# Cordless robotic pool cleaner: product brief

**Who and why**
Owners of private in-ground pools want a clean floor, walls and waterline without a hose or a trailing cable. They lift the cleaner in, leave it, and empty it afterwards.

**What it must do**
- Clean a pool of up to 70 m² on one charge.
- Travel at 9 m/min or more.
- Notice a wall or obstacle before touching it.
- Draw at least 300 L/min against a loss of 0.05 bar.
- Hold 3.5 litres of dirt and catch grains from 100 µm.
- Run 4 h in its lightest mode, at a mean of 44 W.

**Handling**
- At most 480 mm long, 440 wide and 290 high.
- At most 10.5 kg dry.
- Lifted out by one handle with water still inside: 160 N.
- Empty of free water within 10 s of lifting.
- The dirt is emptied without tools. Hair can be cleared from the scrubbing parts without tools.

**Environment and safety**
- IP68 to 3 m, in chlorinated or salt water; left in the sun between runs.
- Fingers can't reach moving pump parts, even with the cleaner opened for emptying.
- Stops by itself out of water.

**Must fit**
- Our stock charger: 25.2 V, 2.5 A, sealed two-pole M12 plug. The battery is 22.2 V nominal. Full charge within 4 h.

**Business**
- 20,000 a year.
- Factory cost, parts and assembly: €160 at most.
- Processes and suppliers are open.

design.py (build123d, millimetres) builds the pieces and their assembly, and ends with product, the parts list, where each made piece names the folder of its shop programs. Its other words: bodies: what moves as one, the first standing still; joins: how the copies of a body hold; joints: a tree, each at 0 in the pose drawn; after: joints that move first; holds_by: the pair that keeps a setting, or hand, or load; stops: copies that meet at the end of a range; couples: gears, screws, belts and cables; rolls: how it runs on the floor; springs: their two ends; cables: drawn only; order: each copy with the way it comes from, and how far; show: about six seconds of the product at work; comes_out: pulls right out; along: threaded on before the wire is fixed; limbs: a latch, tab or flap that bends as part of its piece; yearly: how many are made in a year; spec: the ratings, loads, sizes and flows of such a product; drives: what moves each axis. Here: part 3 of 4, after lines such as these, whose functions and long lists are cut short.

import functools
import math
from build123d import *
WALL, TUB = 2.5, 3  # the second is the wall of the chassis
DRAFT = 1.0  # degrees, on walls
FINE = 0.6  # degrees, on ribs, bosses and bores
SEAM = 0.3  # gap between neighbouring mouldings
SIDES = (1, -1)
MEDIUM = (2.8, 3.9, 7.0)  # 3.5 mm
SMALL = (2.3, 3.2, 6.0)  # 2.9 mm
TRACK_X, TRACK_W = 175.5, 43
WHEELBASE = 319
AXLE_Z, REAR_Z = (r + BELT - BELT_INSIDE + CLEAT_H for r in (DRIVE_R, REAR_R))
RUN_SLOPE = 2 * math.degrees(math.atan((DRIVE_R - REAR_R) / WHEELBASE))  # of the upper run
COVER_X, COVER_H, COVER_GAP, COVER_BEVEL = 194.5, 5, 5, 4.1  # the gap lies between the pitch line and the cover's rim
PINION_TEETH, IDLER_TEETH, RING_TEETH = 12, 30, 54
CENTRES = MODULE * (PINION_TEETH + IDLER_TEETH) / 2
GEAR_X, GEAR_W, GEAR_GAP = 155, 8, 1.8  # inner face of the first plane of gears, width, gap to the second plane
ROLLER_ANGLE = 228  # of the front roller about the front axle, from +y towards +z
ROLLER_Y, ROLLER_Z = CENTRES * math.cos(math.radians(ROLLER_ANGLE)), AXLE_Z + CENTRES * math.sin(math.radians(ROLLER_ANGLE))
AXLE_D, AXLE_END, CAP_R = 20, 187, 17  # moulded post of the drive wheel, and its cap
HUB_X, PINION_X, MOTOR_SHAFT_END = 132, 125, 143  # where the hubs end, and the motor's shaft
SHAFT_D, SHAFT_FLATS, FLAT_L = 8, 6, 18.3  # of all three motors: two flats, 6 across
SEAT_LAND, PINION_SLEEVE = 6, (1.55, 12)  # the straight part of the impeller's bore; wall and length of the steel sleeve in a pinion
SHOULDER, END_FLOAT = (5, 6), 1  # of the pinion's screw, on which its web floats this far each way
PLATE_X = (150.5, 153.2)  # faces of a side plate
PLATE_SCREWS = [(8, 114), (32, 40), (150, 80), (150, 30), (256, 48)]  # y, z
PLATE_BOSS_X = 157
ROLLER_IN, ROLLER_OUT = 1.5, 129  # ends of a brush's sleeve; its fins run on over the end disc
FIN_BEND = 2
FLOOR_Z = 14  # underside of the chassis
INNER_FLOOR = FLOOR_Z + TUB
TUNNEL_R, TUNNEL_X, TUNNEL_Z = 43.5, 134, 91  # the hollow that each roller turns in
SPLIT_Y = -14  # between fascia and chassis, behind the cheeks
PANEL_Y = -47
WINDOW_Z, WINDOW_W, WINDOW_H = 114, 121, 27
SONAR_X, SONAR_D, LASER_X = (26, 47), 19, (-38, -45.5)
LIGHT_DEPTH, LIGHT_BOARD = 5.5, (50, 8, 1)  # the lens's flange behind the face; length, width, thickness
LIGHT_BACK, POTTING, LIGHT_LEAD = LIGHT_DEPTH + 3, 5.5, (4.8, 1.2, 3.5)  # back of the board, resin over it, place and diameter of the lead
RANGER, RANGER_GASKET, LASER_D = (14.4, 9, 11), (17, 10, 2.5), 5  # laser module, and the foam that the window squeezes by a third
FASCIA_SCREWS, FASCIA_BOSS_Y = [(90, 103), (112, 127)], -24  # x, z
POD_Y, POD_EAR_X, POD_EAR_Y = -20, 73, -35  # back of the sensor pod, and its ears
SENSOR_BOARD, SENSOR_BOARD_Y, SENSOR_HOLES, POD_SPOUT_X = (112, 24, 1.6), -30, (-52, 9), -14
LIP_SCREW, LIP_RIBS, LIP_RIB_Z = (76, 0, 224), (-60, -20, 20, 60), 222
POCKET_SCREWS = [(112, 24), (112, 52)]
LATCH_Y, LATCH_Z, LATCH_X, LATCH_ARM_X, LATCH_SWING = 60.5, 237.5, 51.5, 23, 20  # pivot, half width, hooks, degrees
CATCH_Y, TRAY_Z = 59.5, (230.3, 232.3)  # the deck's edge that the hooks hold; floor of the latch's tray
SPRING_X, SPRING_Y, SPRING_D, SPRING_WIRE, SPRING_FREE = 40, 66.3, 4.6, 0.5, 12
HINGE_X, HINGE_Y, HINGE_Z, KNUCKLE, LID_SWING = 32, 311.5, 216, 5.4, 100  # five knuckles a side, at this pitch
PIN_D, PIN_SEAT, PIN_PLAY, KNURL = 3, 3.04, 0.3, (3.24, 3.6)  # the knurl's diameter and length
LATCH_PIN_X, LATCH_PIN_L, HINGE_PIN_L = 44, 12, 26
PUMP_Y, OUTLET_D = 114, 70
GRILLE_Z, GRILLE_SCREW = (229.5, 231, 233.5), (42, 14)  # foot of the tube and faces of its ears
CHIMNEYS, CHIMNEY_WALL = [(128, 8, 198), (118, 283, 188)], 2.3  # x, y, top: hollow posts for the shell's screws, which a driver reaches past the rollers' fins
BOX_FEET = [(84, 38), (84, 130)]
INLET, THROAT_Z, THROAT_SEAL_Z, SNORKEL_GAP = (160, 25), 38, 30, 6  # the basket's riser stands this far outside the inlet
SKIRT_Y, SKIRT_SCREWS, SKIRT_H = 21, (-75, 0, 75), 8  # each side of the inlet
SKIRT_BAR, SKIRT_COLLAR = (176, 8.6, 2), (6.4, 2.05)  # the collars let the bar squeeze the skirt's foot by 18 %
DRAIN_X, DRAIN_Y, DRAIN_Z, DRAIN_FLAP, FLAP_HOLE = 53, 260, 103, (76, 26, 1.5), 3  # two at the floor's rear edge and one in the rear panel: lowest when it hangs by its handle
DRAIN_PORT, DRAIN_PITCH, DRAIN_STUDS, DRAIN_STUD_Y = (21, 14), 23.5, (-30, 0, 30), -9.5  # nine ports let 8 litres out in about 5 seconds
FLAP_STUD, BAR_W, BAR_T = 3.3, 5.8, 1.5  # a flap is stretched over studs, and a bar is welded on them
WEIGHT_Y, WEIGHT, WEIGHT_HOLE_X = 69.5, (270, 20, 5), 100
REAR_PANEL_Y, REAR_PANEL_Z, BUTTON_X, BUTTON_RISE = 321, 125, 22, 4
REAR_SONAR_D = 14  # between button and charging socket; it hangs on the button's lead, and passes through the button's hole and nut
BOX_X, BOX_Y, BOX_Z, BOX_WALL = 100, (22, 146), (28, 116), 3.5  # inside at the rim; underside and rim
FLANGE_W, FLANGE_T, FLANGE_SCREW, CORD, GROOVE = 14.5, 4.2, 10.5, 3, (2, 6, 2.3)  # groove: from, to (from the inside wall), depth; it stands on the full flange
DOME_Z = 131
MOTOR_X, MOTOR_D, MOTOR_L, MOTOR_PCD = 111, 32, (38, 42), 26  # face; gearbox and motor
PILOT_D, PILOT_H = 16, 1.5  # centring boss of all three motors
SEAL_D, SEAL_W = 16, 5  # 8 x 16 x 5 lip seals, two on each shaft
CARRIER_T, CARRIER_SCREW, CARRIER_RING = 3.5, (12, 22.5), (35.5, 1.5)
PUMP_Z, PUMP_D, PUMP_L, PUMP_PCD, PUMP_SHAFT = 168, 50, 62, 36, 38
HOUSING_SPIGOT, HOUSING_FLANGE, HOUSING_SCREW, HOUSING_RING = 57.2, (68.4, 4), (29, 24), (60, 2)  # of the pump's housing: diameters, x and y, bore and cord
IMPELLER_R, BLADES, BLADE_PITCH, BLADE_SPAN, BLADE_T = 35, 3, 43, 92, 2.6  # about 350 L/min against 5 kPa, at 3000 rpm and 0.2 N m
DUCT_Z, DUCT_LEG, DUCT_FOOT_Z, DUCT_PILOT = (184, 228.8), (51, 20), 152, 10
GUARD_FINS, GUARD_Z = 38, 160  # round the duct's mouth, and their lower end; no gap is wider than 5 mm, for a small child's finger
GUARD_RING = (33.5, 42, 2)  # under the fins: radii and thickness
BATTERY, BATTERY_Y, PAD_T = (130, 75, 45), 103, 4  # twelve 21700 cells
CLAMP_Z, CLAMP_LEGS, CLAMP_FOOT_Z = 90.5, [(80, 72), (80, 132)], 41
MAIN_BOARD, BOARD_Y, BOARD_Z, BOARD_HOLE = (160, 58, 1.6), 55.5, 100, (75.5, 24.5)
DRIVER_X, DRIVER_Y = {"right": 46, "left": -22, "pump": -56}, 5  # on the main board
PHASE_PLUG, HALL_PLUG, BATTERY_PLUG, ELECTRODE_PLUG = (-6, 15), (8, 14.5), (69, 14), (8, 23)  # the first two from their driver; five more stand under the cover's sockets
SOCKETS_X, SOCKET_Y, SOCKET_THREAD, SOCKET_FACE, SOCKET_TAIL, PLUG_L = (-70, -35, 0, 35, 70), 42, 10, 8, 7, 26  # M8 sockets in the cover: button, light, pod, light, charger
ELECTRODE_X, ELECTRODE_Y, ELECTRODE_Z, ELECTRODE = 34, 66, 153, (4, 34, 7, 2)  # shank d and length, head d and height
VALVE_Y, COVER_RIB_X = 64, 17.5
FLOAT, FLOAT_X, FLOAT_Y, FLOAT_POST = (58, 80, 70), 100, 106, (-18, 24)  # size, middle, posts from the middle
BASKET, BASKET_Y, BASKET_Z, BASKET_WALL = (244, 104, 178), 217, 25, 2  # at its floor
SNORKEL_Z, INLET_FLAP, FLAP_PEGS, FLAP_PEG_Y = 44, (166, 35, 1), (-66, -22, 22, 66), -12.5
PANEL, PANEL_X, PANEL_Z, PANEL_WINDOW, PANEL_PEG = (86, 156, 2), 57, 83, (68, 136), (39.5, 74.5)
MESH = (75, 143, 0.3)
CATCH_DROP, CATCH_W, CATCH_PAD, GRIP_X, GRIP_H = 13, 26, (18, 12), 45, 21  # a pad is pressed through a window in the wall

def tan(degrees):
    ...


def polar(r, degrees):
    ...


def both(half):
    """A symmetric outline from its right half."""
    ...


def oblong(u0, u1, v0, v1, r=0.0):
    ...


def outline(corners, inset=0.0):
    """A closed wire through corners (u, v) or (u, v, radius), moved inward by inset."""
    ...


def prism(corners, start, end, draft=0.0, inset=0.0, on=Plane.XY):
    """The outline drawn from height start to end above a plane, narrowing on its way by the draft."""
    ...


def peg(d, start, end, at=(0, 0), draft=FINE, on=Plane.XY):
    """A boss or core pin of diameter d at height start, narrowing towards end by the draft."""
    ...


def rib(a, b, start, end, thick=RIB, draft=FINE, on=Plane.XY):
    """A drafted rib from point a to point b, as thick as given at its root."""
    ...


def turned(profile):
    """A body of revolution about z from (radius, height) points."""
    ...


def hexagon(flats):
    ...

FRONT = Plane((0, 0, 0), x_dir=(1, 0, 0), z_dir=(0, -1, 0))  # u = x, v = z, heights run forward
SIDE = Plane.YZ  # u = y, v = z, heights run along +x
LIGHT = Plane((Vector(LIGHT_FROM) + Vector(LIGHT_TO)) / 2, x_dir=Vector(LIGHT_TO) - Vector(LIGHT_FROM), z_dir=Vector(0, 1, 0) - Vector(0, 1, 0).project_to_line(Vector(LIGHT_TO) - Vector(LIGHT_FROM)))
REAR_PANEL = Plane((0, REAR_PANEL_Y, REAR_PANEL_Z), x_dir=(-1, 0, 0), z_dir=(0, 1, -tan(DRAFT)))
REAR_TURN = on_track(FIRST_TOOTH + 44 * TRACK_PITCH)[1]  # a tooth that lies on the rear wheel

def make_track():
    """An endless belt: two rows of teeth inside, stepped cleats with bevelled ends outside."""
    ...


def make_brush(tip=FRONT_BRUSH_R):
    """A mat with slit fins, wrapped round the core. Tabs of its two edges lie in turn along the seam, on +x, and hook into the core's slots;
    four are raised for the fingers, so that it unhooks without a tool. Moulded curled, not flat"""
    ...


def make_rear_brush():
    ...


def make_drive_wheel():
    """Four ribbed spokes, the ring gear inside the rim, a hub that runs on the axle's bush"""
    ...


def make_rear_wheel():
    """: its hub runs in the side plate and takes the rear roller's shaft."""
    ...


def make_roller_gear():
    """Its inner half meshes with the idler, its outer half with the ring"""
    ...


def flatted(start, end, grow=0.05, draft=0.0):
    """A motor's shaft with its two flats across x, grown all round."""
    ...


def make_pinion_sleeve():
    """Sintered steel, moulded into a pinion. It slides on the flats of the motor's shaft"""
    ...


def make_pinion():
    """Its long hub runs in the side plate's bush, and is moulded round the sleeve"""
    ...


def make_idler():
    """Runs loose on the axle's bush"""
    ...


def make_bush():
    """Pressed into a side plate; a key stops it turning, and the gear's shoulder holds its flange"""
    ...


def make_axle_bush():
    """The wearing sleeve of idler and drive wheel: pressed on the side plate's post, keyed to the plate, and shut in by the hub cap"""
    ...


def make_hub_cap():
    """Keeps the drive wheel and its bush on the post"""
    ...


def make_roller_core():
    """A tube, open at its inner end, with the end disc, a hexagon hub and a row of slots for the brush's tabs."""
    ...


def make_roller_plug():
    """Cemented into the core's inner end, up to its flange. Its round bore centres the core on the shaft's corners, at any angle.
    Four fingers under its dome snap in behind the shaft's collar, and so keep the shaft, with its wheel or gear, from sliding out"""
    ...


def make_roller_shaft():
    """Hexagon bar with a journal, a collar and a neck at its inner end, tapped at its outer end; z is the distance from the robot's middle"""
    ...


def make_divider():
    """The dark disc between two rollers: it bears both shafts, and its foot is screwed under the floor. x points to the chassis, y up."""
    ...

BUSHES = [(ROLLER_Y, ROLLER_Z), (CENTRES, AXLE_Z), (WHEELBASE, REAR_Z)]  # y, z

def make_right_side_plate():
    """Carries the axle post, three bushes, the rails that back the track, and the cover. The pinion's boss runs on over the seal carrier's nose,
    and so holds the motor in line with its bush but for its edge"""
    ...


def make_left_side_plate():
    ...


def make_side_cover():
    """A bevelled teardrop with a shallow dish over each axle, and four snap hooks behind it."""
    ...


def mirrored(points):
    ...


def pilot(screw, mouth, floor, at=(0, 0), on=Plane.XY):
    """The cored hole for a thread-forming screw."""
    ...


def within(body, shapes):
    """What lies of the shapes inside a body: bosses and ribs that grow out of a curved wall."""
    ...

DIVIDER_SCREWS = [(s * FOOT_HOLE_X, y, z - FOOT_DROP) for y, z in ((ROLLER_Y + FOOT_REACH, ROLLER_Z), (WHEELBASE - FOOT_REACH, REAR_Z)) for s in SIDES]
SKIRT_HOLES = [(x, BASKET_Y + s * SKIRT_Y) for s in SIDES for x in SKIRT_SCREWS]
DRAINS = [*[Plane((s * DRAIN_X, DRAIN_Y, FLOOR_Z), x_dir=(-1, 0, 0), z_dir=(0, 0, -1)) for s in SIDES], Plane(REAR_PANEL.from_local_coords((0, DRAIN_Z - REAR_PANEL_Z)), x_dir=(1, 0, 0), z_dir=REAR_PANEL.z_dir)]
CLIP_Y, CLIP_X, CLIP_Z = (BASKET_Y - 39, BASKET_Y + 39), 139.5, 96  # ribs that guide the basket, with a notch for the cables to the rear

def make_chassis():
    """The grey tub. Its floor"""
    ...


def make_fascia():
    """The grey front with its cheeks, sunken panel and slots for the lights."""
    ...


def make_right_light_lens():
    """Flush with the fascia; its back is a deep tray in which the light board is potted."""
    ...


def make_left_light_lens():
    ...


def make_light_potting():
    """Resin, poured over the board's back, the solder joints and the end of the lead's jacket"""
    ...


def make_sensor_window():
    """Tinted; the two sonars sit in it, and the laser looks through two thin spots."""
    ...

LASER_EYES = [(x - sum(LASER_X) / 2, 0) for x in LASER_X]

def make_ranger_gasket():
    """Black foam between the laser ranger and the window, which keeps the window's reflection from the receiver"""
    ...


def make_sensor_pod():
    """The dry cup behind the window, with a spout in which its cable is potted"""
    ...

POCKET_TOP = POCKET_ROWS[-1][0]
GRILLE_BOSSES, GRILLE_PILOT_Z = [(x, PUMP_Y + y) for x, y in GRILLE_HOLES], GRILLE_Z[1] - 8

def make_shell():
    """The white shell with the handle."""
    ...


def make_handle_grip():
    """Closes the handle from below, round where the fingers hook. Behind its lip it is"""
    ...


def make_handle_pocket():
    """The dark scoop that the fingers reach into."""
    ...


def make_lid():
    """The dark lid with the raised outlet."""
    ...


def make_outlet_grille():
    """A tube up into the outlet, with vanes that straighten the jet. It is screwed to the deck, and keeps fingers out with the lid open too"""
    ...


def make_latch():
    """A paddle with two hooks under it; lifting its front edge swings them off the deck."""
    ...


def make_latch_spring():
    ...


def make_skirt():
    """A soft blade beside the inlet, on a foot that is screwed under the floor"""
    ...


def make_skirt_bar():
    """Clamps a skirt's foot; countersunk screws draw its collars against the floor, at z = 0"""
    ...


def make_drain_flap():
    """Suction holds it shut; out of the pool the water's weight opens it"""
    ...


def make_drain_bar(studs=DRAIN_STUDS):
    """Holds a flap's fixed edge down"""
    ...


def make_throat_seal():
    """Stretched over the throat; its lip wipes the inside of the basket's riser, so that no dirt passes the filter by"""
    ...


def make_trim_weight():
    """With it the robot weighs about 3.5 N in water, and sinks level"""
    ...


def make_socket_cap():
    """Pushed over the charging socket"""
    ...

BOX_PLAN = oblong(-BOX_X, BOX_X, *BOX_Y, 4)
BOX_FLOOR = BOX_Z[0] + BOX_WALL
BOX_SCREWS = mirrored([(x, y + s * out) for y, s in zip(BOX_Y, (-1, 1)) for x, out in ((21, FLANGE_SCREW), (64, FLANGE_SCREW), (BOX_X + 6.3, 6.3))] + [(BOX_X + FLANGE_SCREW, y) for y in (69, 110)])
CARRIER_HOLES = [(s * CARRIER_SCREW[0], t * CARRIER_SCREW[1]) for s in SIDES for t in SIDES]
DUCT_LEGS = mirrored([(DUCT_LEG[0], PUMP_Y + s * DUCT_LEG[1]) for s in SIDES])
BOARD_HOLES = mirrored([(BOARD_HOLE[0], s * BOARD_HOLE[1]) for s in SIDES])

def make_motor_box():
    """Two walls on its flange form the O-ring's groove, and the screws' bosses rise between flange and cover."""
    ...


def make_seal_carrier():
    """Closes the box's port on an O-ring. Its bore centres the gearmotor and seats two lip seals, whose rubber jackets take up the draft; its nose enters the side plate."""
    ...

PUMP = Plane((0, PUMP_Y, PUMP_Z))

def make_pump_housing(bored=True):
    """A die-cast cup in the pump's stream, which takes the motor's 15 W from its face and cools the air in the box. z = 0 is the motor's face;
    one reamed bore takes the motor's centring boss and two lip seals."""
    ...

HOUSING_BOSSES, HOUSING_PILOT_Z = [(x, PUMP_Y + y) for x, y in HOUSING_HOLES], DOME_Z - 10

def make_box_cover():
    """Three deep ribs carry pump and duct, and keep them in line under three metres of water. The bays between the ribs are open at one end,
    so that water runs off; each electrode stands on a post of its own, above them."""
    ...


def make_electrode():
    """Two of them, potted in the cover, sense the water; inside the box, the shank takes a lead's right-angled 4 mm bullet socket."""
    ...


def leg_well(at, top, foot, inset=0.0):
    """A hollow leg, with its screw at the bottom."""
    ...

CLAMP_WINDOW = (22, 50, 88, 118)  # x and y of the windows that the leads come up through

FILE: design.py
def make_battery_clamp():
    """Presses the battery down through its pad, and carries the main board."""
    top = CLAMP_Z + WALL
    with BuildPart() as clamp:
        with BuildSketch(Plane.XY.offset(CLAMP_Z)):
            add(Face(outline(oblong(-90, 90, 26, 141, 5))))
            add([Face(outline(oblong(s * CLAMP_WINDOW[0], s * CLAMP_WINDOW[1], *CLAMP_WINDOW[2:], 5))) for s in SIDES], mode=Mode.SUBTRACT)
        extrude(amount=WALL)
        add([leg_well(p, top, CLAMP_FOOT_Z) for p in mirrored(CLAMP_LEGS)] + [peg(SMALL[2], top - 1, BOARD_Z, (x, BOARD_Y + y)) for x, y in BOARD_HOLES])
        add([peg(4, top - 1, BOARD_Z, (0, BOARD_Y + s * 27)) for s in SIDES])
        seat = BOX_FLOOR + BATTERY[2] + 0.7 * PAD_T
        add([rib((x, BATTERY_Y - 33), (x, BATTERY_Y + 33), CLAMP_Z + 1, seat, 2) for x in (-58, -12, 12, 58)] + [rib((-58, BATTERY_Y + 28), (58, BATTERY_Y + 28), CLAMP_Z + 1, seat, 2)])
        add([leg_well(p, top, CLAMP_FOOT_Z, 2) for p in mirrored(CLAMP_LEGS)] + [peg(MEDIUM[1], CLAMP_FOOT_Z, CLAMP_FOOT_Z + 3, p, 0) for p in mirrored(CLAMP_LEGS)], mode=Mode.SUBTRACT)
        add([pilot(SMALL, BOARD_Z, CLAMP_Z, (x, BOARD_Y + y)) for x, y in BOARD_HOLES], mode=Mode.SUBTRACT)
    return clamp.part


PAD = (124, 26)


def make_battery_pad():
    with BuildPart() as pad:
        with BuildSketch():
            RectangleRounded(*PAD, 3)
        extrude(amount=PAD_T)
    return pad.part


BLADE_Z = -11  # of a blade's lower edge, from the end of the shaft


def blade(k, under=0.0):
    """One helical blade; with under, the room beneath its middle."""
    sections = []
    for step in range(7):
        angle = BLADE_SPAN * step / 6 if not under else (BLADE_SPAN + 2) * step / 6 - 1
        z = BLADE_Z + BLADE_PITCH * angle / 360
        corners = [(5, z - under), (IMPELLER_R + 4, z - under), (IMPELLER_R + 4, z + BLADE_T / 2), (5, z + BLADE_T / 2)] if under else [(6, z - 0.3), (IMPELLER_R, z + 0.4), (IMPELLER_R, z + BLADE_T - 0.4), (6, z + BLADE_T + 0.3)]
        sections.append(Wire.make_polygon([(*polar(r, angle + 360 * k / BLADES), h) for r, h in corners]))
    return Solid.make_loft(sections)


def make_impeller():
    """Three right-hand blades, which lift the water when it turns clockwise from above. The hub sits on the shaft's flats; z = 0 is the end of the shaft."""
    with BuildPart() as impeller:
        add(peg(15.4, -15, 7))
        add([blade(k) for k in range(BLADES)])
        add(within(peg(15.5, -15, 7, draft=-FINE), [blade(k, 30) for k in range(BLADES)]))  # under a blade the hub's draft runs the other way
        add([flatted(0, -SEAT_LAND), flatted(-SEAT_LAND, -15, draft=-DRAFT), peg(4.4, 0, 3, draft=0), peg(9, 3, 7, draft=-DRAFT)], mode=Mode.SUBTRACT)
    return impeller.part


def duct_bore():
    """Radius and height of the way through the duct: a bell mouth, then a tube that the impeller lifts out of when the grille is off."""
    return [(IMPELLER_R + gap, DUCT_Z[0] + z) for gap, z in ((8, 0), (4, 3), (1.8, 7), (1.1, 11))] + [(IMPELLER_R + 0.7, DUCT_Z[1])]


def make_duct():
    """Stands on four hollow legs over the pump's housing, and leads the jet to the grille. Fins keep fingers from its mouth when the basket is out."""
    top = DUCT_Z[0] + WALL
    legs = [(x, y - PUMP_Y) for x, y in DUCT_LEGS]
    with BuildPart() as duct:
        add(turned([(0, DUCT_Z[0]), (45.5, DUCT_Z[0]), (45.4, top), (41, DUCT_Z[0] + 5), *[(r + 2.3, z) for r, z in duct_bore()[2:]], (0, DUCT_Z[1])]))
        add(prism(oblong(-DUCT_LEG[0] - 8, DUCT_LEG[0] + 8, -DUCT_LEG[1] - 8, DUCT_LEG[1] + 8, 8), DUCT_Z[0], top))
        add([leg_well(p, top, DUCT_FOOT_Z) for p in legs])
        add([turned([(0, DUCT_Z[0]), *duct_bore(), (0, DUCT_Z[1])]), *[leg_well(p, top, DUCT_FOOT_Z, 2) for p in legs], *[peg(MEDIUM[1], DUCT_FOOT_Z, DUCT_FOOT_Z + 3, p, 0) for p in legs]], mode=Mode.SUBTRACT)
        fin = prism([(37, DUCT_Z[0] + 7.5), (40, DUCT_Z[0] + 4), (44.8, DUCT_Z[0] + 1), (44.2, GUARD_Z), (37.6, GUARD_Z)], -2, 2, on=Plane.XZ)
        fin = fin.intersect(rib((30, 0), (50, 0), DUCT_Z[0] + 8, GUARD_Z, 1.9))
        with PolarLocations(0, GUARD_FINS):
            add(fin)
    return duct.part


def make_guard_ring():
    """Welded under the duct's fins; it narrows the way up beside the pump's housing"""
    inner, outer, thick = GUARD_RING
    with BuildPart() as guard:
        add(turned([(inner + 0.03, -thick), (outer - 0.03, -thick), (outer, 0), (inner, 0)]))
    return guard.part


def make_float():
    """Closed-cell foam, high up, so that the robot rights itself; pushed on two posts, and trapped under the shell."""
    with BuildPart() as block:
        with BuildSketch():
            RectangleRounded(*FLOAT[:2], 8)
        extrude(amount=FLOAT[2], taper=1.5)
        fillet(block.edges().group_by(Axis.Z)[-1], 4)
        add([peg(9.6, 0, 31, (FLOAT_POST[0], s * FLOAT_POST[1]), DRAFT) for s in SIDES], mode=Mode.SUBTRACT)
    return block.part


def bare_board(size, holes=(), d=3.2, corner=3):
    with BuildPart() as board:
        with BuildSketch():
            RectangleRounded(*size[:2], corner)
            if holes:
                with Locations(*holes):
                    Circle(d / 2, mode=Mode.SUBTRACT)
        extrude(amount=size[2])
    return board.part


def make_main_board():
    return bare_board(MAIN_BOARD, BOARD_HOLES)


def make_sensor_board():
    return bare_board(SENSOR_BOARD, [(x, 0) for x in SENSOR_HOLES], corner=11)


def make_light_board():
    return bare_board(LIGHT_BOARD, corner=1)


# ---------------------------------------------------------------- the filter basket, about the middle of its floor
BASKET_PLAN = oblong(-BASKET[0] / 2, BASKET[0] / 2, -BASKET[1] / 2, BASKET[1] / 2, 6)
BASKET_FLARE = BASKET[2] * tan(DRAFT)
# each filter panel's plane lies on the basket's outside, with z pointing out and y up
PANELS = [Plane(Vector(x, y, PANEL_Z) + Vector(u, v) * PANEL_Z * tan(DRAFT), x_dir=(-v, u, 0), z_dir=(u, v, -tan(DRAFT)))
          for x, y, u, v in [(s * PANEL_X, t * BASKET[1] / 2, 0, t) for s in SIDES for t in SIDES] + [(s * BASKET[0] / 2, 0, s, 0) for s in SIDES]]
PANEL_PEGS = [(s * PANEL_PEG[0], t * PANEL_PEG[1]) for s in SIDES for t in SIDES]


def basket_room():
    return prism(BASKET_PLAN, BASKET_WALL, BASKET[2], -DRAFT, BASKET_WALL - BASKET_WALL * tan(DRAFT))


def snorkel(inset=0.0, start=0.0):
    """The inlet's riser inside the basket; the chassis's throat enters it from below."""
    return prism(oblong(-INLET[0] / 2, INLET[0] / 2, -INLET[1] / 2, INLET[1] / 2, 5), start, SNORKEL_Z - inset, DRAFT, inset - SNORKEL_GAP - BASKET_WALL)


def make_basket():
    """The fine mesh is welded over its windows from outside, where a straight horn reaches."""
    w, h = PANEL_WINDOW
    with BuildPart() as basket:
        add(prism(BASKET_PLAN, 0, BASKET[2], -DRAFT))
        add(basket_room(), mode=Mode.SUBTRACT)
        add(snorkel())
        stiffeners = [prism(oblong(-1.9, 1.9, s * (BASKET[1] / 2 - 9), s * (BASKET[1] / 2 + 5)), 1, 140, 0.5) for s in SIDES]
        add(within(prism(BASKET_PLAN, 0, BASKET[2], -DRAFT, 1), stiffeners))
        add([peg(FLAP_STUD, SNORKEL_Z - 1, SNORKEL_Z + INLET_FLAP[2] + BAR_T, (x, FLAP_PEG_Y), 0) for x in FLAP_PEGS])
        add([snorkel(BASKET_WALL), prism(oblong(-INLET[0] / 2 + 1, INLET[0] / 2 - 1, -9, 13, 4), SNORKEL_Z - 3, SNORKEL_Z)], mode=Mode.SUBTRACT)
        for panel in PANELS:
            add([prism(oblong(s * 1.5, s * w / 2, t * 2, t * h / 2, 2), 1, -3, DRAFT + 1, on=panel) for s in SIDES for t in SIDES] + [peg(2.9, 1, -3, p, 0, panel) for p in PANEL_PEGS], mode=Mode.SUBTRACT)
        window = oblong(-CATCH_PAD[0] / 2 - 0.4, CATCH_PAD[0] / 2 + 0.4, BASKET[2] - CATCH_DROP - CATCH_PAD[1] - 0.3, BASKET[2] - CATCH_DROP + 0.25)
        add([prism(window, s * (BASKET[1] / 2 - 2), s * (BASKET[1] / 2 + 5), on=FRONT) for s in SIDES], mode=Mode.SUBTRACT)
    return basket.part


def make_mesh():
    """One cut of polyester mesh, 180 or 80 microns."""
    with BuildPart() as mesh:
        with BuildSketch():
            RectangleRounded(*MESH[:2], 3)
        extrude(amount=MESH[2])
    return mesh.part


def make_coarse_frame():
    """Carries the coarse mesh, ahead of the fine one. It plugs into the basket's wall from inside, so that the flow presses it home, and is pulled out by its lip for rinsing."""
    w, h = PANEL_WINDOW
    with BuildPart() as frame:
        with BuildSketch():
            RectangleRounded(*PANEL[:2], 4)
            with GridLocations((w + 2.5) / 2, (h + 2.5) / 4, 2, 4):
                RectangleRounded((w - 2.5) / 2, (h - 7.5) / 4, 2, mode=Mode.SUBTRACT)
        extrude(amount=PANEL[2])
        add(rib((3, PANEL_PEG[1]), (17, PANEL_PEG[1]), PANEL[2] - 1, PANEL[2] + 9))
        add([turned([(0, 1), (1.5, 1), (1.5, -2.2), (1.1, -2.8), (0, -2.8)]).moved(Pos(*p)) for p in PANEL_PEGS])
    return frame.part


def make_inlet_flap():
    """The suction lifts it; it falls shut and keeps the dirt in."""
    with BuildPart() as flap:
        with BuildSketch():
            RectangleRounded(*INLET_FLAP[:2], 4)
            with Locations(*[(x, FLAP_PEG_Y) for x in FLAP_PEGS]):
                Circle(FLAP_HOLE / 2, mode=Mode.SUBTRACT)
        extrude(amount=INLET_FLAP[2])
    return flap.part


def make_inlet_bar():
    return make_drain_bar(FLAP_PEGS)


CATCH_FACE = BASKET[1] / 2 + (BASKET[2] - CATCH_DROP - CATCH_PAD[1] - 3) * tan(DRAFT) - BASKET_WALL - 0.1
CATCH_BARB, COVER_SKIRT, COVER_RIB = 2.2, 8, 22


def make_basket_cover():
    """A skirt keeps the basket's walls from bulging, deep ribs shut the frames in and keep the cover flat beside its catches, which snap through the long walls; z = 0 is the basket's rim."""
    with BuildPart() as cover:
        add(prism(BASKET_PLAN, 0, BASKET_WALL, inset=-BASKET_FLARE - 2))
        add(prism(BASKET_PLAN, 0, -COVER_SKIRT, FINE, -BASKET_FLARE - 2).cut(prism(BASKET_PLAN, 0, -COVER_SKIRT, -FINE, -BASKET_FLARE - 0.2), prism(oblong(-CATCH_W / 2 - 2, CATCH_W / 2 + 2, -90, 90), 0, -COVER_SKIRT)))
        for size, places, turn in ((BASKET[0], (-20, 20), 0), (BASKET[1], [s * x for x in (CATCH_W / 2 + 4, PANEL_X) for s in SIDES], 90)):
            reach = size / 2 + (BASKET[2] - COVER_RIB) * tan(DRAFT) - BASKET_WALL - PANEL[2] - 0.6
            ends = prism(both([(reach - 2, -COVER_RIB), (reach, 3 - COVER_RIB), (reach + 0.3, 1)]), -70, 70, on=FRONT)
            add(within(ends, [rib((-130, v), (130, v), 1, -COVER_RIB) for v in places]), rotation=(0, 0, turn))
        foot = -CATCH_DROP - CATCH_PAD[1]
        for s in SIDES:
            arm = [(0.25, 1), (0, foot - 3), (-1.3, foot - 3), (-1.7, 1)]
            pad = [(-0.5, -CATCH_DROP), (CATCH_BARB, -CATCH_DROP), (CATCH_BARB - 0.15, foot + 3), (-0.1, foot), (-0.5, foot)]
            for shape, wide in ((arm, CATCH_W), (pad, CATCH_PAD[0])):
                add(prism([(s * (CATCH_FACE + u), z) for u, z in shape], -20, 20, on=SIDE).intersect(prism(oblong(-wide / 2, wide / 2, -90, 90), 1, -30, FINE)))
        add([peg(MEDIUM[1], 0, BASKET_WALL, (s * GRIP_X, 0), 0) for s in SIDES], mode=Mode.SUBTRACT)
    return cover.part


def grip_bar(inset=0.0):
    return prism(oblong(-GRIP_X - 12, GRIP_X + 12, -8, 8, 7), GRIP_H - 6, GRIP_H - inset, 3, inset)


def make_basket_handle():
    with BuildPart() as handle:
        add(grip_bar())
        fillet(handle.edges().group_by(Axis.Z)[-1], 2)
        add(grip_bar(2), mode=Mode.SUBTRACT)
        add([peg(MEDIUM[2] + 0.8, GRIP_H - 1, 0, (s * GRIP_X, 0)) for s in SIDES])
        add([pilot(MEDIUM, 0, GRIP_H - 2, (s * GRIP_X, 0)) for s in SIDES], mode=Mode.SUBTRACT)
    return handle.part


# ---------------------------------------------------------------- bought parts
def make_screw(d, length, tapping=True):
    """A pan-head screw with a cross recess; the shank points to -z."""
    head, high = {2.9: (5.5, 2.4), 3: (5.6, 2.4), 3.5: (6.6, 2.9), 4: (8, 3.1), 4.2: (8, 3.5)}[d]
    tip = [(0.1 * d, -length), (d / 2, 0.8 * d - length)] if tapping else [(0.39 * d, -length), (d / 2, 0.12 * d - length)]
    with BuildPart() as screw:
        add(turned([(0, -length), *tip, (d / 2, 0), (head / 2, 0), (head / 2, 0.55 * high), (0.33 * head, high), (0, high)]))
        with BuildSketch(Plane.XY.offset(high)):
            Rectangle(0.5 * head, 0.12 * head)
            Rectangle(0.12 * head, 0.5 * head)
        extrude(amount=-0.55 * high, mode=Mode.SUBTRACT)
    return screw.part


def make_countersunk_screw(d, length):
    """Thread-forming, with a cross recess; its length includes the head, whose top is z = 0."""
    head = 1.88 * d
    with BuildPart() as screw:
        add(turned([(0, -length), (0.1 * d, -length), (d / 2, 0.8 * d - length), (d / 2, (d - head) / 2), (head / 2, 0), (0, 0)]))
        with BuildSketch():
            Rectangle(0.45 * head, 0.12 * head)
            Rectangle(0.12 * head, 0.45 * head)
        extrude(amount=-1.2, mode=Mode.SUBTRACT)
    return screw.part


def make_shoulder_screw():
    """M4; the shoulder bears on z = 0."""
    d, length = SHOULDER
    with BuildPart() as screw:
        add(turned([(0, -7), (1.6, -7), (2, -6.6), (2, 0), (d / 2, 0), (d / 2, length), (4.5, length), (4.5, length + 3.6), (4.1, length + 4), (0, length + 4)]))
        add(prism(hexagon(2.5), length + 4, length + 1.8), mode=Mode.SUBTRACT)
    return screw.part


def make_pin(length):
    """Smooth, with a straight knurl at its upper end."""
    with BuildPart() as pin:
        Cylinder(PIN_D / 2, length, align=(Align.CENTER, Align.CENTER, Align.MIN))
        chamfer(pin.edges().filter_by(GeomType.CIRCLE), 0.3)
        add(prism([polar((PIN_D - 0.1, KNURL[0])[k % 2] / 2, 15 * k) for k in range(24)], length - KNURL[1], length - 0.3))
    return pin.part


def make_motor(d, lengths, pcd, thread):
    """A brushless motor or gearmotor, with its face on z = 0."""
    with BuildPart() as motor:
        add([peg(d, 0, -lengths[0], draft=0), peg(d - 0.6, -lengths[0], -sum(lengths), draft=0)])
        chamfer(motor.edges().group_by(Axis.Z)[0] + motor.edges().group_by(Axis.Z)[-1], 0.6)
        add(peg(PILOT_D, 0, PILOT_H, draft=0))
        add([peg(SHAFT_D + 0.1, PILOT_H, -12, draft=0), *[peg(thread, 0, -7, polar(pcd / 2, 45 + 90 * k), 0) for k in range(4)]], mode=Mode.SUBTRACT)
    return motor.part


def make_motor_shaft(length):
    """With two flats across x, and tapped M4."""
    with BuildPart() as shaft:
        add(peg(SHAFT_D, -11.9, length, draft=0))
        chamfer(shaft.edges().group_by(Axis.Z)[-1], 0.5)
        add([*[prism(oblong(s * SHAFT_FLATS / 2, s * 9, -9, 9), length - FLAT_L, length) for s in SIDES], peg(4, length, length - 10, draft=0)], mode=Mode.SUBTRACT)
    return shaft.part


def make_shaft_seal():
    """Lip seal 8 x 16 x 5; its rubber jacket is 0.2 oversize, and its lip faces the water at +z."""
    r, out = SHAFT_D / 2, SEAL_D / 2 + 0.1
    with BuildPart() as seal:
        add(turned([(r + 1, 0), (out - 0.3, 0), (out, 0.5), (out, SEAL_W - 0.5), (out - 0.3, SEAL_W), (out - 1.2, SEAL_W), (out - 1.2, 1.4), (r + 1.6, 1.4), (r + 1.8, 4.4), (r + 0.8, 4.6), (r - 0.1, 3.6), (r + 0.9, 1.4)]))
    return seal.part


def make_o_ring(bore, cord):
    with BuildPart() as o_ring:
        Torus((bore + cord) / 2, cord / 2)
    return o_ring.part


def make_box_ring():
    """An O-ring, as it lies in the box's groove."""
    path = outline(BOX_PLAN, -(GROOVE[0] + GROOVE[1]) / 2)
    with BuildPart() as o_ring:
        with BuildSketch(Plane(path @ 0, z_dir=path % 0)):
            Circle(CORD / 2)
        sweep(path=path)
    return o_ring.part


def make_battery():
    with BuildPart() as pack:
        Box(*BATTERY, align=(Align.CENTER, Align.CENTER, Align.MIN))
        fillet(pack.edges().filter_by(Axis.Y), 9)
    return pack.part

def make_relief_valve():
    """M12 x 1.5, with its sealing ring on z = 0. It lets a failing cell's gas out, and the box is leak-tested through its hole."""
    with BuildPart() as valve:
        add([turned([(0, -8), (6, -8), (6, 0), (8, 0), (8, 1), (7, 1), (7, 9), (6, 10), (0, 10)]), prism(hexagon(16), 1, 5)])
        add(peg(6, -8, 3, draft=0), mode=Mode.SUBTRACT)
    return valve.part


def make_box_socket():
    """A sealed M8 socket, fitted from inside: its flange seals on z = 0."""
    with BuildPart() as socket:
        add([peg(SOCKET_THREAD, 0, SOCKET_FACE, draft=0), prism(hexagon(13), 0, -2), peg(8, -2, -SOCKET_TAIL, draft=0)])
        add(peg(8, SOCKET_FACE, SOCKET_FACE - 6.5, draft=0), mode=Mode.SUBTRACT)
    return socket.part


def make_lead_plug():
    """A keyed M8 plug, moulded on its lead; it is slim enough for the holes and nuts of the button and the charging socket."""
    with BuildPart() as lead_plug:
        add(turned([(0, -6), (3.6, -6), (4, -5.6), (4, 0), (4.8, 0), (4.8, 7), (4.2, 7), (4.2, 8), (4.6, 8), (4.6, 18), (3.2, PLUG_L), (0, PLUG_L)]))
    return lead_plug.part


def make_laser_ranger():
    """A module with its laser and its receiver side by side; it stands on the board at z = 0."""
    with BuildPart() as ranger:
        Box(*RANGER, align=(Align.CENTER, Align.CENTER, Align.MIN))
        add([peg(LASER_D - 0.5, RANGER[2], RANGER[2] - 0.5, at, 0) for at in LASER_EYES], mode=Mode.SUBTRACT)
    return ranger.part


def make_nut(d, flats, high):
    with BuildPart() as nut:
        with BuildSketch():
            RegularPolygon(flats / 2, 6, major_radius=False)
            Circle(d / 2, mode=Mode.SUBTRACT)
        extrude(amount=high)
    return nut.part


def make_button_body():
    """A 16 mm sealed push button with a potted lead; the panel's face is z = 0."""
    with BuildPart() as body:
        add(turned([(0, -24), (6.5, -24), (7, -15), (8, -15), (8, 0), (9, 0), (9, 1), (8, 2), (6.1, 2), (6.1, -5), (0, -5)]))
    return body.part


def make_button():
    with BuildPart() as button:
        add(turned([(0, -2.5), (6, -2.5), (6, 2), (5.6, 2.3), (0, 2.3)]))
    return button.part


def make_socket():
    """A sealed two-pole M12 socket with a potted lead."""
    with BuildPart() as socket:
        add(turned([(0, -22), (5, -22), (5, -12), (6, -12), (6, 0), (8, 0), (8, 2), (6, 2), (6, 7), (4.2, 7), (4.2, -2), (0, -2)]))
        add([peg(1.5, -2, 5, (s * 1.8, 0), 0) for s in SIDES])
    return socket.part


SONAR_L = 10


def make_sonar(d=SONAR_D):
    """A sealed ultrasonic transducer; its face is z = 0."""
    with BuildPart() as sonar:
        Cylinder(d / 2, SONAR_L, align=(Align.CENTER, Align.CENTER, Align.MAX))
        chamfer(sonar.edges().group_by(Axis.Z)[-1], 0.6)
    return sonar.part


# ---------------------------------------------------------------- places
UP, DOWN, AHEAD, ASTERN = (0, 0, 1), (0, 0, -1), (0, -1, 0), (0, 1, 0)
STANCE = Pos(0, 0, FIN_BEND)


def side(s, x, y, z, turn=0.0):
    """On the right (s = 1) or the left, with the piece's z pointing outward and its x turned from +y towards +z."""
    return Plane((s * x, y, z), x_dir=(0, *polar(1, turn)), z_dir=(s, 0, 0)).location


def facing(way, *point):
    """For a screw: its head bears at the point and looks the way given."""
    return Plane(point, z_dir=way).location


def bulkhead_y(z):
    return SPLIT_Y + 1.3 * TUB - (z - 4 - TUNNEL_Z + 5) * tan(FINE)


ROLLER_TURN, PINION_TURN = 63, 15  # the gears' teeth in mesh
ROLLERS = [(s, ROLLER_Y, ROLLER_Z, ROLLER_TURN) for s in SIDES] + [(s, WHEELBASE, REAR_Z, REAR_TURN) for s in SIDES]
CORES = [side(s, ROLLER_IN, y, z, turn + 60 * flats) for (s, y, z, turn), flats in zip(ROLLERS, (-1, 2, 0, 0))]
DRIVES = [side(s, MOTOR_X, CENTRES, AXLE_Z) for s in SIDES]
LIGHTS = [Plane(*[Vector(s * v.X, v.Y, v.Z) for v in (LIGHT.origin, LIGHT.x_dir, LIGHT.z_dir)]) for s in SIDES]
BUTTON_SEAT, SOCKET_SEAT = (REAR_PANEL.location * Pos(s * BUTTON_X, BUTTON_RISE, 0) for s in SIDES)
REAR_SONAR_SEAT = REAR_PANEL.location * Pos(0, BUTTON_RISE, 0)
RANGER_SEAT = FRONT.location * Pos(sum(LASER_X) / 2, WINDOW_Z, SENSOR_BOARD[2] - SENSOR_BOARD_Y)
BOX_SOCKETS = [Pos(x, SOCKET_Y, DOME_Z - BOX_WALL) for x in SOCKETS_X]
IN_BASKET = Pos(0, BASKET_Y, BASKET_Z)
FRAME_SEATS = [IN_BASKET * panel.location * Pos(0, 0, -BASKET_WALL) * Rot(0, 180, 0) for panel in PANELS]
BASKET_RIM = BASKET_Z + BASKET[2]
SHAFT_TOP = PUMP_Z + PUMP_SHAFT

if __name__ == "__main__":
    track, drive_wheel, rear_wheel, roller_gear, pinion, idler = make_track(), make_drive_wheel(), make_rear_wheel(), make_roller_gear(), make_pinion(), make_idler()
    bush, hub_cap, side_cover, divider, front_brush, rear_brush = make_bush(), make_hub_cap(), make_side_cover(), make_divider(), make_brush(), make_rear_brush()
    roller_core, roller_plug, roller_shaft, skirt, drain_flap = make_roller_core(), make_roller_plug(), make_roller_shaft(), make_skirt(), make_drain_flap()
    seal_carrier, electrode, foam_float, light_board, latch_spring = make_seal_carrier(), make_electrode(), make_float(), make_light_board(), make_latch_spring()
    mesh, coarse_frame, sonar, shaft_seal, port_ring = make_mesh(), make_coarse_frame(), make_sonar(), make_shaft_seal(), make_o_ring(*CARRIER_RING)
    pinion_sleeve = make_pinion_sleeve()
    axle_bush, light_potting, box_socket, lead_plug, box_nut = make_axle_bush(), make_light_potting(), make_box_socket(), make_lead_plug(), make_nut(SOCKET_THREAD, 12, 2.5)
    gearmotor, gearmotor_shaft = make_motor(MOTOR_D, MOTOR_L, MOTOR_PCD, 3), make_motor_shaft(MOTOR_SHAFT_END - MOTOR_X)
    pump_motor, pump_shaft = make_motor(PUMP_D, (8, PUMP_L - 8), PUMP_PCD, 4), make_motor_shaft(PUMP_SHAFT)
    drain_bar, valve_nut, button_nut, socket_nut = make_drain_bar(), make_nut(12, 18, 4), make_nut(16, 19, 3), make_nut(12, 15, 3)
    big_screw, long_screw, medium_screw, short_screw, small_screw = make_screw(4.2, 13), make_screw(4.2, 25), make_screw(3.5, 13), make_screw(3.5, 9.5), make_screw(2.9, 9.5)
    hub_screw, gearmotor_screw, m4_screw = make_screw(4, 10, False), make_screw(3, 8, False), make_screw(4, 8, False)
    latch_pin, hinge_pin, skirt_bar, skirt_screw, shoulder_screw = make_pin(LATCH_PIN_L), make_pin(HINGE_PIN_L), make_skirt_bar(), make_countersunk_screw(3.5, 13), make_shoulder_screw()
    assembly = Compound(children=[
        STANCE * make_chassis(),  # Chassis-1
        STANCE * make_fascia(),  # Fascia-1
        STANCE * make_shell(),  # Shell-1
        STANCE * make_handle_grip(),  # Handle grip-1
        STANCE * make_handle_pocket(),  # Handle pocket-1
        STANCE * make_lid(),  # Lid-1
        STANCE * Pos(0, PUMP_Y, 0) * make_outlet_grille(),  # Outlet grille-1
        STANCE * make_latch(),  # Latch-1
        *[STANCE * Pos(s * SPRING_X, SPRING_Y, TRAY_Z[1]) * latch_spring for s in SIDES],  # Latch spring
        *[STANCE * side(s, LATCH_PIN_X, LATCH_Y, LATCH_Z) * latch_pin for s in SIDES],  # Latch pin
        *[STANCE * side(s, HINGE_X - HINGE_PIN_L / 2, HINGE_Y, HINGE_Z) * hinge_pin for s in SIDES],  # Hinge pin
        STANCE * LIGHTS[0].location * make_right_light_lens(),  # Right light lens-1
        STANCE * LIGHTS[1].location * make_left_light_lens(),  # Left light lens-1
        *[STANCE * light.location * Pos(0, 0, LIGHT_BACK) * Rot(180, 0, 0) * light_board for light in LIGHTS],  # Light board
        *[STANCE * light.location * light_potting for light in LIGHTS],  # Light potting
        STANCE * make_sensor_window(),  # Sensor window-1
        STANCE * make_sensor_pod(),  # Sensor pod-1
        STANCE * FRONT.location * Pos(0, WINDOW_Z, -SENSOR_BOARD_Y) * make_sensor_board(),  # Sensor board-1
        STANCE * RANGER_SEAT * make_laser_ranger(),  # Laser ranger-1
        STANCE * RANGER_SEAT * Pos(0, 0, RANGER[2]) * make_ranger_gasket(),  # Ranger gasket-1
        *[STANCE * FRONT.location * Pos(x, WINDOW_Z, -PANEL_Y - SEAM) * sonar for x in SONAR_X],  # Sonar
        STANCE * REAR_SONAR_SEAT * make_sonar(REAR_SONAR_D),  # Rear sonar-1
        STANCE * make_right_side_plate(),  # Right side plate-1
        STANCE * make_left_side_plate(),  # Left side plate-1
        *[STANCE * side(s, PLATE_X[1], y, z) * bush for y, z in BUSHES for s in SIDES],  # Bush
        *[STANCE * side(s, PLATE_X[1], 0, AXLE_Z) * axle_bush for s in SIDES],  # Axle bush
        *[STANCE * side(s, COVER_X, 0, AXLE_Z, -RUN_SLOPE / 2) * side_cover for s in SIDES],  # Side cover
        *[STANCE * side(1, s * TRACK_X, 0, 0) * track for s in SIDES],  # Track
        *[STANCE * side(s, TRACK_X, 0, AXLE_Z, ROLLER_ANGLE) * drive_wheel for s in SIDES],  # Drive wheel
        *[STANCE * side(s, AXLE_END, 0, AXLE_Z) * hub_cap for s in SIDES],  # Hub cap
        *[STANCE * side(s, GEAR_X, 0, AXLE_Z) * idler for s in SIDES],  # Idler
        *[STANCE * side(s, GEAR_X, CENTRES, AXLE_Z, PINION_TURN) * pinion for s in SIDES],  # Pinion
        *[STANCE * side(s, GEAR_X, CENTRES, AXLE_Z, PINION_TURN) * pinion_sleeve for s in SIDES],  # Pinion sleeve
        *[STANCE * side(s, GEAR_X, *at) * roller_gear for s, *at in ROLLERS[:2]],  # Roller gear
        *[STANCE * side(s, GEAR_X, *at) * rear_wheel for s, *at in ROLLERS[2:]],  # Rear wheel
        *[STANCE * side(s, 0, *at) * roller_shaft for s, *at in ROLLERS],  # Roller shaft
        *[STANCE * place * roller_core for place in CORES],  # Roller core
        *[STANCE * place * roller_plug for place in CORES],  # Roller plug
        *[STANCE * place * front_brush for place in CORES[:2]],  # Front brush
        *[STANCE * place * rear_brush for place in CORES[2:]],  # Rear brush
        STANCE * side(1, 0, ROLLER_Y, ROLLER_Z) * divider,  # Divider-1
        STANCE * side(-1, 0, WHEELBASE, REAR_Z, 180) * divider,  # Divider-2
        *[STANCE * Pos(0, BASKET_Y - s * SKIRT_Y, FLOOR_Z) * Rot(0, 0, 90 - 90 * s) * skirt for s in SIDES],  # Skirt
        *[STANCE * Pos(0, BASKET_Y - s * SKIRT_Y, FLOOR_Z) * skirt_bar for s in SIDES],  # Skirt bar
        *[STANCE * drain.location * drain_flap for drain in DRAINS],  # Drain flap
        *[STANCE * drain.location * Pos(0, DRAIN_STUD_Y, DRAIN_FLAP[2]) * drain_bar for drain in DRAINS],  # Drain bar
        STANCE * Pos(0, BASKET_Y, THROAT_SEAL_Z) * make_throat_seal(),  # Throat seal-1
        STANCE * Pos(0, WEIGHT_Y, INNER_FLOOR) * make_trim_weight(),  # Trim weight-1
        STANCE * BUTTON_SEAT * make_button_body(),  # Button body-1
        STANCE * BUTTON_SEAT * make_button(),  # Button-1
        STANCE * BUTTON_SEAT * Pos(0, 0, -TUB - 3) * button_nut,  # Button nut-1
        STANCE * SOCKET_SEAT * make_socket(),  # Charging socket-1
        STANCE * SOCKET_SEAT * Pos(0, 0, -TUB - 3) * socket_nut,  # Socket nut-1
        STANCE * SOCKET_SEAT * Pos(0, 0, 2) * make_socket_cap(),  # Socket cap-1
        STANCE * make_motor_box(),  # Motor box-1
        STANCE * Pos(0, 0, BOX_Z[1] - GROOVE[2] / 2) * make_box_ring(),  # Box O-ring-1
        STANCE * make_box_cover(),  # Box cover-1
        STANCE * Pos(0, BATTERY_Y, BOX_FLOOR) * make_battery(),  # Battery-1
        STANCE * Pos(0, BATTERY_Y, BOX_FLOOR + BATTERY[2]) * make_battery_pad(),  # Battery pad-1
        STANCE * make_battery_clamp(),  # Battery clamp-1
        STANCE * Pos(0, BOARD_Y, BOARD_Z) * make_main_board(),  # Main board-1
        *[STANCE * drive * seal_carrier for drive in DRIVES],  # Seal carrier
        *[STANCE * drive * Pos(0, 0, -0.385 * CARRIER_RING[1]) * port_ring for drive in DRIVES],  # Port O-ring
        *[STANCE * drive * gearmotor for drive in DRIVES],  # Gearmotor
        *[STANCE * side(s, MOTOR_X, CENTRES, AXLE_Z, PINION_TURN) * gearmotor_shaft for s in SIDES],  # Gearmotor shaft
        *[STANCE * face * Pos(0, 0, PILOT_H + k * SEAL_W) * shaft_seal for face in (*DRIVES, PUMP.location) for k in (1, 0)],  # Shaft seal
        STANCE * PUMP.location * make_pump_housing(),  # Pump housing-1
        STANCE * Pos(0, PUMP_Y, DOME_Z + 0.375 * HOUSING_RING[1]) * make_o_ring(*HOUSING_RING),  # Housing O-ring-1
        STANCE * PUMP.location * pump_motor,  # Pump motor-1
        STANCE * PUMP.location * pump_shaft,  # Pump shaft-1
        STANCE * Pos(0, PUMP_Y, SHAFT_TOP) * make_impeller(),  # Impeller-1
        STANCE * Pos(0, PUMP_Y, 0) * make_duct(),  # Duct-1
        STANCE * Pos(0, PUMP_Y, GUARD_Z) * make_guard_ring(),  # Guard ring-1
        STANCE * BOX_SOCKETS[0] * box_socket,  # Button socket-1
        *[STANCE * place * box_socket for place in BOX_SOCKETS[1::2]],  # Light socket
        STANCE * BOX_SOCKETS[2] * box_socket,  # Pod socket-1
        STANCE * BOX_SOCKETS[4] * box_socket,  # Supply socket-1
        *[STANCE * place * Pos(0, 0, BOX_WALL) * box_nut for place in BOX_SOCKETS],  # Box nut
        STANCE * BOX_SOCKETS[0] * Pos(0, 0, SOCKET_FACE) * lead_plug,  # Button plug-1
        *[STANCE * place * Pos(0, 0, SOCKET_FACE) * lead_plug for place in BOX_SOCKETS[1::2]],  # Light plug
        STANCE * BOX_SOCKETS[2] * Pos(0, 0, SOCKET_FACE) * lead_plug,  # Pod plug-1
        STANCE * BOX_SOCKETS[4] * Pos(0, 0, SOCKET_FACE) * lead_plug,  # Supply plug-1
        STANCE * Pos(0, VALVE_Y, DOME_Z) * make_relief_valve(),  # Relief valve-1
        STANCE * Pos(0, VALVE_Y, DOME_Z - BOX_WALL - 4) * valve_nut,  # Valve nut-1
        *[STANCE * Pos(s * ELECTRODE_X, ELECTRODE_Y, ELECTRODE_Z) * electrode for s in SIDES],  # Electrode
        *[STANCE * Pos(s * FLOAT_X, FLOAT_Y, DOME_Z) * Rot(0, 0, 90 - 90 * s) * foam_float for s in SIDES],  # Float
        STANCE * IN_BASKET * make_basket(),  # Basket-1
        *[STANCE * IN_BASKET * panel.location * mesh for panel in PANELS],  # Fine mesh
        *[STANCE * seat * Pos(0, 0, PANEL[2]) * mesh for seat in FRAME_SEATS],  # Coarse mesh
        *[STANCE * seat * coarse_frame for seat in FRAME_SEATS],  # Coarse frame
        STANCE * Pos(0, BASKET_Y, BASKET_Z + SNORKEL_Z) * make_inlet_flap(),  # Inlet flap-1
        STANCE * IN_BASKET * Pos(0, FLAP_PEG_Y, SNORKEL_Z + INLET_FLAP[2]) * make_inlet_bar(),  # Inlet bar-1
        STANCE * Pos(0, BASKET_Y, BASKET_RIM) * make_basket_cover(),  # Basket cover-1
        STANCE * Pos(0, BASKET_Y, BASKET_RIM + BASKET_WALL) * make_basket_handle(),  # Basket handle-1
        *[STANCE * side(s, PLATE_BOSS_X + WALL, y, z) * big_screw for s in SIDES for y, z in PLATE_SCREWS],  # Plate screw
        *[STANCE * side(s, AXLE_END + WALL, 0, AXLE_Z) * big_screw for s in SIDES],  # Axle screw
        *[STANCE * facing(DOWN, x, y, FLOOR_Z) * big_screw for x, y in mirrored(BOX_FEET)],  # Foot screw
        *[STANCE * facing(DOWN, x, y, top - 1.2 * CHIMNEY_WALL) * big_screw for x, y, top in mirrored(CHIMNEYS)],  # Shell screw
        *[STANCE * facing(ASTERN, x, bulkhead_y(z), z) * long_screw for x, z in mirrored(FASCIA_SCREWS)],  # Fascia screw
        *[STANCE * Pos(x, y, BOX_Z[1] + BOX_WALL) * medium_screw for x, y in BOX_SCREWS],  # Cover screw
        *[STANCE * facing(DOWN, x, y, POCKET_TOP - WALL) * medium_screw for x, y in mirrored(POCKET_SCREWS)],  # Pocket screw
        *[STANCE * facing(DOWN, x, y, z - WALL) * short_screw for x, y, z in mirrored([LIP_SCREW])],  # Grip screw
        *[STANCE * Pos(x, y, DOME_Z + HOUSING_FLANGE[1]) * medium_screw for x, y in HOUSING_BOSSES],  # Housing screw
        *[STANCE * facing(DOWN, s * GRIP_X, BASKET_Y, BASKET_RIM) * medium_screw for s in SIDES],  # Handle screw
        *[STANCE * facing(DOWN, x, y, FLOOR_Z - SKIRT_COLLAR[1] - SKIRT_BAR[2]) * skirt_screw for x, y in SKIRT_HOLES],  # Skirt screw
        *[STANCE * facing(DOWN, x, y, z - WALL - 0.05) * short_screw for x, y, z in DIVIDER_SCREWS],  # Divider screw
        *[STANCE * Pos(x, y, CLAMP_FOOT_Z + WALL) * short_screw for x, y in mirrored(CLAMP_LEGS)],  # Clamp screw
        *[STANCE * Pos(x, y, DUCT_FOOT_Z + WALL) * short_screw for x, y in DUCT_LEGS],  # Duct screw
        *[STANCE * drive * Pos(u, v, CARRIER_T) * small_screw for drive in DRIVES for u, v in CARRIER_HOLES],  # Carrier screw
        *[STANCE * Pos(x, BOARD_Y + y, BOARD_Z + MAIN_BOARD[2]) * small_screw for x, y in BOARD_HOLES],  # Board screw
        *[STANCE * facing(AHEAD, x, SENSOR_BOARD_Y - SENSOR_BOARD[2], WINDOW_Z) * small_screw for x in SENSOR_HOLES],  # Sensor screw
        *[STANCE * facing(ASTERN, s * POD_EAR_X, POD_EAR_Y + WALL, WINDOW_Z) * small_screw for s in SIDES],  # Pod screw
        *[STANCE * Pos(x, y, GRILLE_Z[2]) * small_screw for x, y in GRILLE_BOSSES],  # Grille screw
        *[STANCE * side(s, GEAR_X, *at) * hub_screw for s, *at in ROLLERS],  # Hub screw
        *[STANCE * side(s, MOTOR_SHAFT_END, CENTRES, AXLE_Z) * shoulder_screw for s in SIDES],  # Pinion screw
        STANCE * Pos(0, PUMP_Y, SHAFT_TOP + 3) * hub_screw,  # Impeller screw-1
        *[STANCE * facing(DOWN, s * WEIGHT_HOLE_X, WEIGHT_Y, FLOOR_Z) * m4_screw for s in SIDES],  # Weight screw
        *[STANCE * drive * Pos(*polar(MOTOR_PCD / 2, 45 + 90 * k), CARRIER_T) * gearmotor_screw for drive in DRIVES for k in range(4)],  # Gearmotor screw
        *[STANCE * PUMP.location * Pos(*polar(PUMP_PCD / 2, 45 + 90 * k), BOX_WALL) * m4_screw for k in range(4)],  # Pump screw
    ])


# ---------------------------------------------------------------- the product
def made(name, material, finish, **more):
    return {name: {"folder": name.lower().replace(" ", "_"), "material": material, "finish": finish, **more}}


def bought(names, what, **more):
    return {name: {"bought": what, **more} for name in names.split(", ")}


def copies(name, last, first=1):
    return [f"{name}-{k}" for k in range(first, last + 1)]


def thread(male, d, pitch, start, end, at=(0, 0)):
    return {"male": male, "d": d, "pitch": pitch, "from": [*at, start], "to": [*at, end]}


def put(what, way=None, travel=None, **more):
    return {"put": [what] if isinstance(what, str) else what, **({"from": list(way), "travel": travel} if way else {}), **more}


def group(name, *steps):
    return {"group": name, "steps": list(steps)}


def standing(at):
    """Where a point of the robot lies over the floor."""
    return [round(v, 3) for v in Vector(at) + STANCE.position]


def hinge(name, at, axis=(1, 0, 0), on="frame", **more):
    return {"name": name, "type": "hinge", "on": on, "moves": name, "at": standing(at), "axis": list(axis), **more}


def cable(d, *points, finish="black rubber"):
    return {"d": d, "finish": finish, "through": [["frame", standing(at), [round(v, 3) for v in way]] for at, way in points]}


def plug(at, driver=None):
    """Where a lead enters its plug on the main board."""
    x, y = (DRIVER_X[driver], DRIVER_Y) if driver else (0, 0)
    return (x + at[0], BOARD_Y + y + at[1], PLUG_Z), DOWN


def motor_leads(hand, *points):
    """Three phases and the Hall sensors' wires, side by side, and over the board's rear edge to their plugs."""
    ends = [plug(at, hand) for at in (PHASE_PLUG, HALL_PLUG)]
    return [cable(3, *[(Vector(p) + Vector(shift), way) for p, way, shift in ((p, way, [k * v for v in apart]) for p, way, apart in points)], ((end[0][0], end[0][1] + 9, PLUG_Z + 8.5), AHEAD), end) for k, end in zip((-1, 1), ends)]


def from_socket(x):
    """Where an outside lead leaves its plug."""
    return (x, SOCKET_Y, DOME_Z - BOX_WALL + SOCKET_FACE + PLUG_L), UP


def socket_tail(x):
    """From a socket in the cover to the main board, in a loop that lets the cover lift 70 mm while it is plugged in."""
    y, z = SOCKET_Y, PLUG_Z + 7
    return cable(2, ((x, y, DOME_Z - BOX_WALL - SOCKET_TAIL), DOWN), ((x - 8, y + 2, z - 1), (-1, 0.5, 0)), ((x - 14, y + 11, z), ASTERN), ((x, y + 21, z), (1, 0, 0)), ((x + 14, y + 11, z), AHEAD),
                 ((x + 7, y + 1.5, z), (-1, -0.4, 0)), ((x, y, PLUG_Z), DOWN))


def rear_cable(s, seat, length):
    """From an outer socket, along the flank and behind the basket to the button or the socket."""
    end = (seat * Pos(0, 0, -length)).position
    return cable(4, from_socket(s * SOCKETS_X[-1]), ((s * 85, 45, 176), (s, 0.2, 0)), ((s * 132, 66, 118), (s * 0.35, 0.6, -0.7)), ((s * CLIP_X, 130, CLIP_Z), ASTERN), ((s * CLIP_X, CLIP_Y[0], CLIP_Z), ASTERN),
                 ((s * CLIP_X, CLIP_Y[1] + 2, CLIP_Z), ASTERN), ((s * 137, 284, 101), (-s * 0.2, 1, 0.2)), ((s * 118, 301, 104), (-s, 0, 0.1)), ((s * 76, 288, 115), (-s, -0.5, 0.3)), ((s * 41, 277.5, end.Z), (-s, 0, 0)), (end, ASTERN))


def drive_unit(k, s):
    """A gearmotor on its seal carrier."""
    return group(f"drive {k}", put(f"Seal carrier-{k}"), *[put(f"Shaft seal-{n}", (-s, 0, 0), 16) for n in (2 * k - 1, 2 * k)],
                 put([f"Gearmotor-{k}", f"Gearmotor shaft-{k}"], (-s, 0, 0), 40), put(copies("Gearmotor screw", 4 * k, 4 * k - 3), (s, 0, 0), 35))


def roller_pair(k):
    """Two cores, offered up on both sides of their divider; the shafts are pushed through until they snap in, and the brushes are wrapped on and hooked."""
    pair = list(zip((2 * k - 1, 2 * k), SIDES))
    rollers = [group(f"roller {n}", put(f"Roller core-{n}"), put(f"Roller plug-{n}", (-s, 0, 0), 35)) for n, s in pair]
    return [*rollers, group(f"rollers {k}", put(f"Divider-{k}"), *[put(f"@roller {n}", (s, 0, 0), 20) for n, s in pair]), put(f"@rollers {k}", DOWN, 90),
            put(copies("Divider screw", 2 * k, 2 * k - 1), DOWN, 20), *[put(f"Roller shaft-{n}", (s, 0, 0), 195) for n, s in pair], *[put(BRUSHES[n - 1], in_place="wound") for n, _ in pair]]


def side_plate(k, s):
    """A side plate with its bushes; it picks up the seal carrier's nose while the box is still loose."""
    out = (s, 0, 0)
    return [group(f"plate {k}", put(PLATES[k - 1]), put([f"Axle bush-{k}", *[f"Bush-{k + n}" for n in (0, 2, 4)]], out, 60)), put(f"@plate {k}", out, 55), put(copies("Plate screw", 5 * k, 5 * k - 4), out, 50)]


def running_gear(k, s):
    """Gears, wheels, track and cover of one side."""
    out = (s, 0, 0)
    return [group(f"pinion {k}", put(f"Pinion sleeve-{k}"), put(f"Pinion-{k}", out, 30)),
            *[put(name, out, 75) for name in (f"Idler-{k}", f"@pinion {k}", f"Pinion screw-{k}", f"Roller gear-{k}", f"Rear wheel-{k}", [f"Hub screw-{k}", f"Hub screw-{k + 2}"], f"Drive wheel-{k}", f"Hub cap-{k}", f"Axle screw-{k}")],
            put(f"Track-{k}", in_place="wound"),
            put(f"Side cover-{k}", out, 25)]


GREY, DARK, WHITE, PALE, BLACK = "#58595b plastic", "#6a6b6d plastic", "#e4e4e4 plastic", "#c9c9c9 plastic", "black plastic"
ACETAL, STAINLESS = "acetal (POM)", {"material": "stainless steel 316", "finish": "stainless steel"}
HANDS = list(zip((1, 2), SIDES, ("right", "left")))
BRUSHES = copies("Front brush", 2) + copies("Rear brush", 2)
PLATES = ("Right side plate-1", "Left side plate-1")
LENSES = ("Right light lens-1", "Left light lens-1")
PLUG_Z = BOARD_Z + MAIN_BOARD[2] + 7
POLES = {"Light": 3, "Supply": 4, "Button": 5, "Pod": 6}  # so that no plug fits the wrong socket
LEADS = ("Button {}-1", "Light {}-1", "Pod {}-1", "Light {}-2", "Supply {}-1")
GEARMOTOR = "brushless planetary gear motor 32 mm, 22 V 12 W, 115 rpm, 1 N m, with Hall sensors and a stainless shaft with two flats"
PUMP_MOTOR = "brushless motor 50 mm, 22 V 65 W, 3000 rpm, 0.2 N m, with Hall sensors"
BUTTON = "sealed latching push button 16 mm, IP68, 36 V 2 A, with potted five-wire lead and a branch to the rear sonar"
RATIO = RING_TEETH / PINION_TEETH

product = {
    "name": "Cordless tracked pool cleaner",
    "yearly": 20000,
    "pieces": {
        **made("Chassis", "ASA", GREY), **made("Fascia", "ASA", GREY), **made("Shell", "ASA", WHITE), **made("Handle grip", "ASA", WHITE), **made("Handle pocket", "PC-ABS", GREY),
        **made("Lid", "ASA", DARK), **made("Outlet grille", "ASA", DARK), **made("Latch", ACETAL, PALE), **made("Latch spring", "stainless steel 304", "stainless steel"),
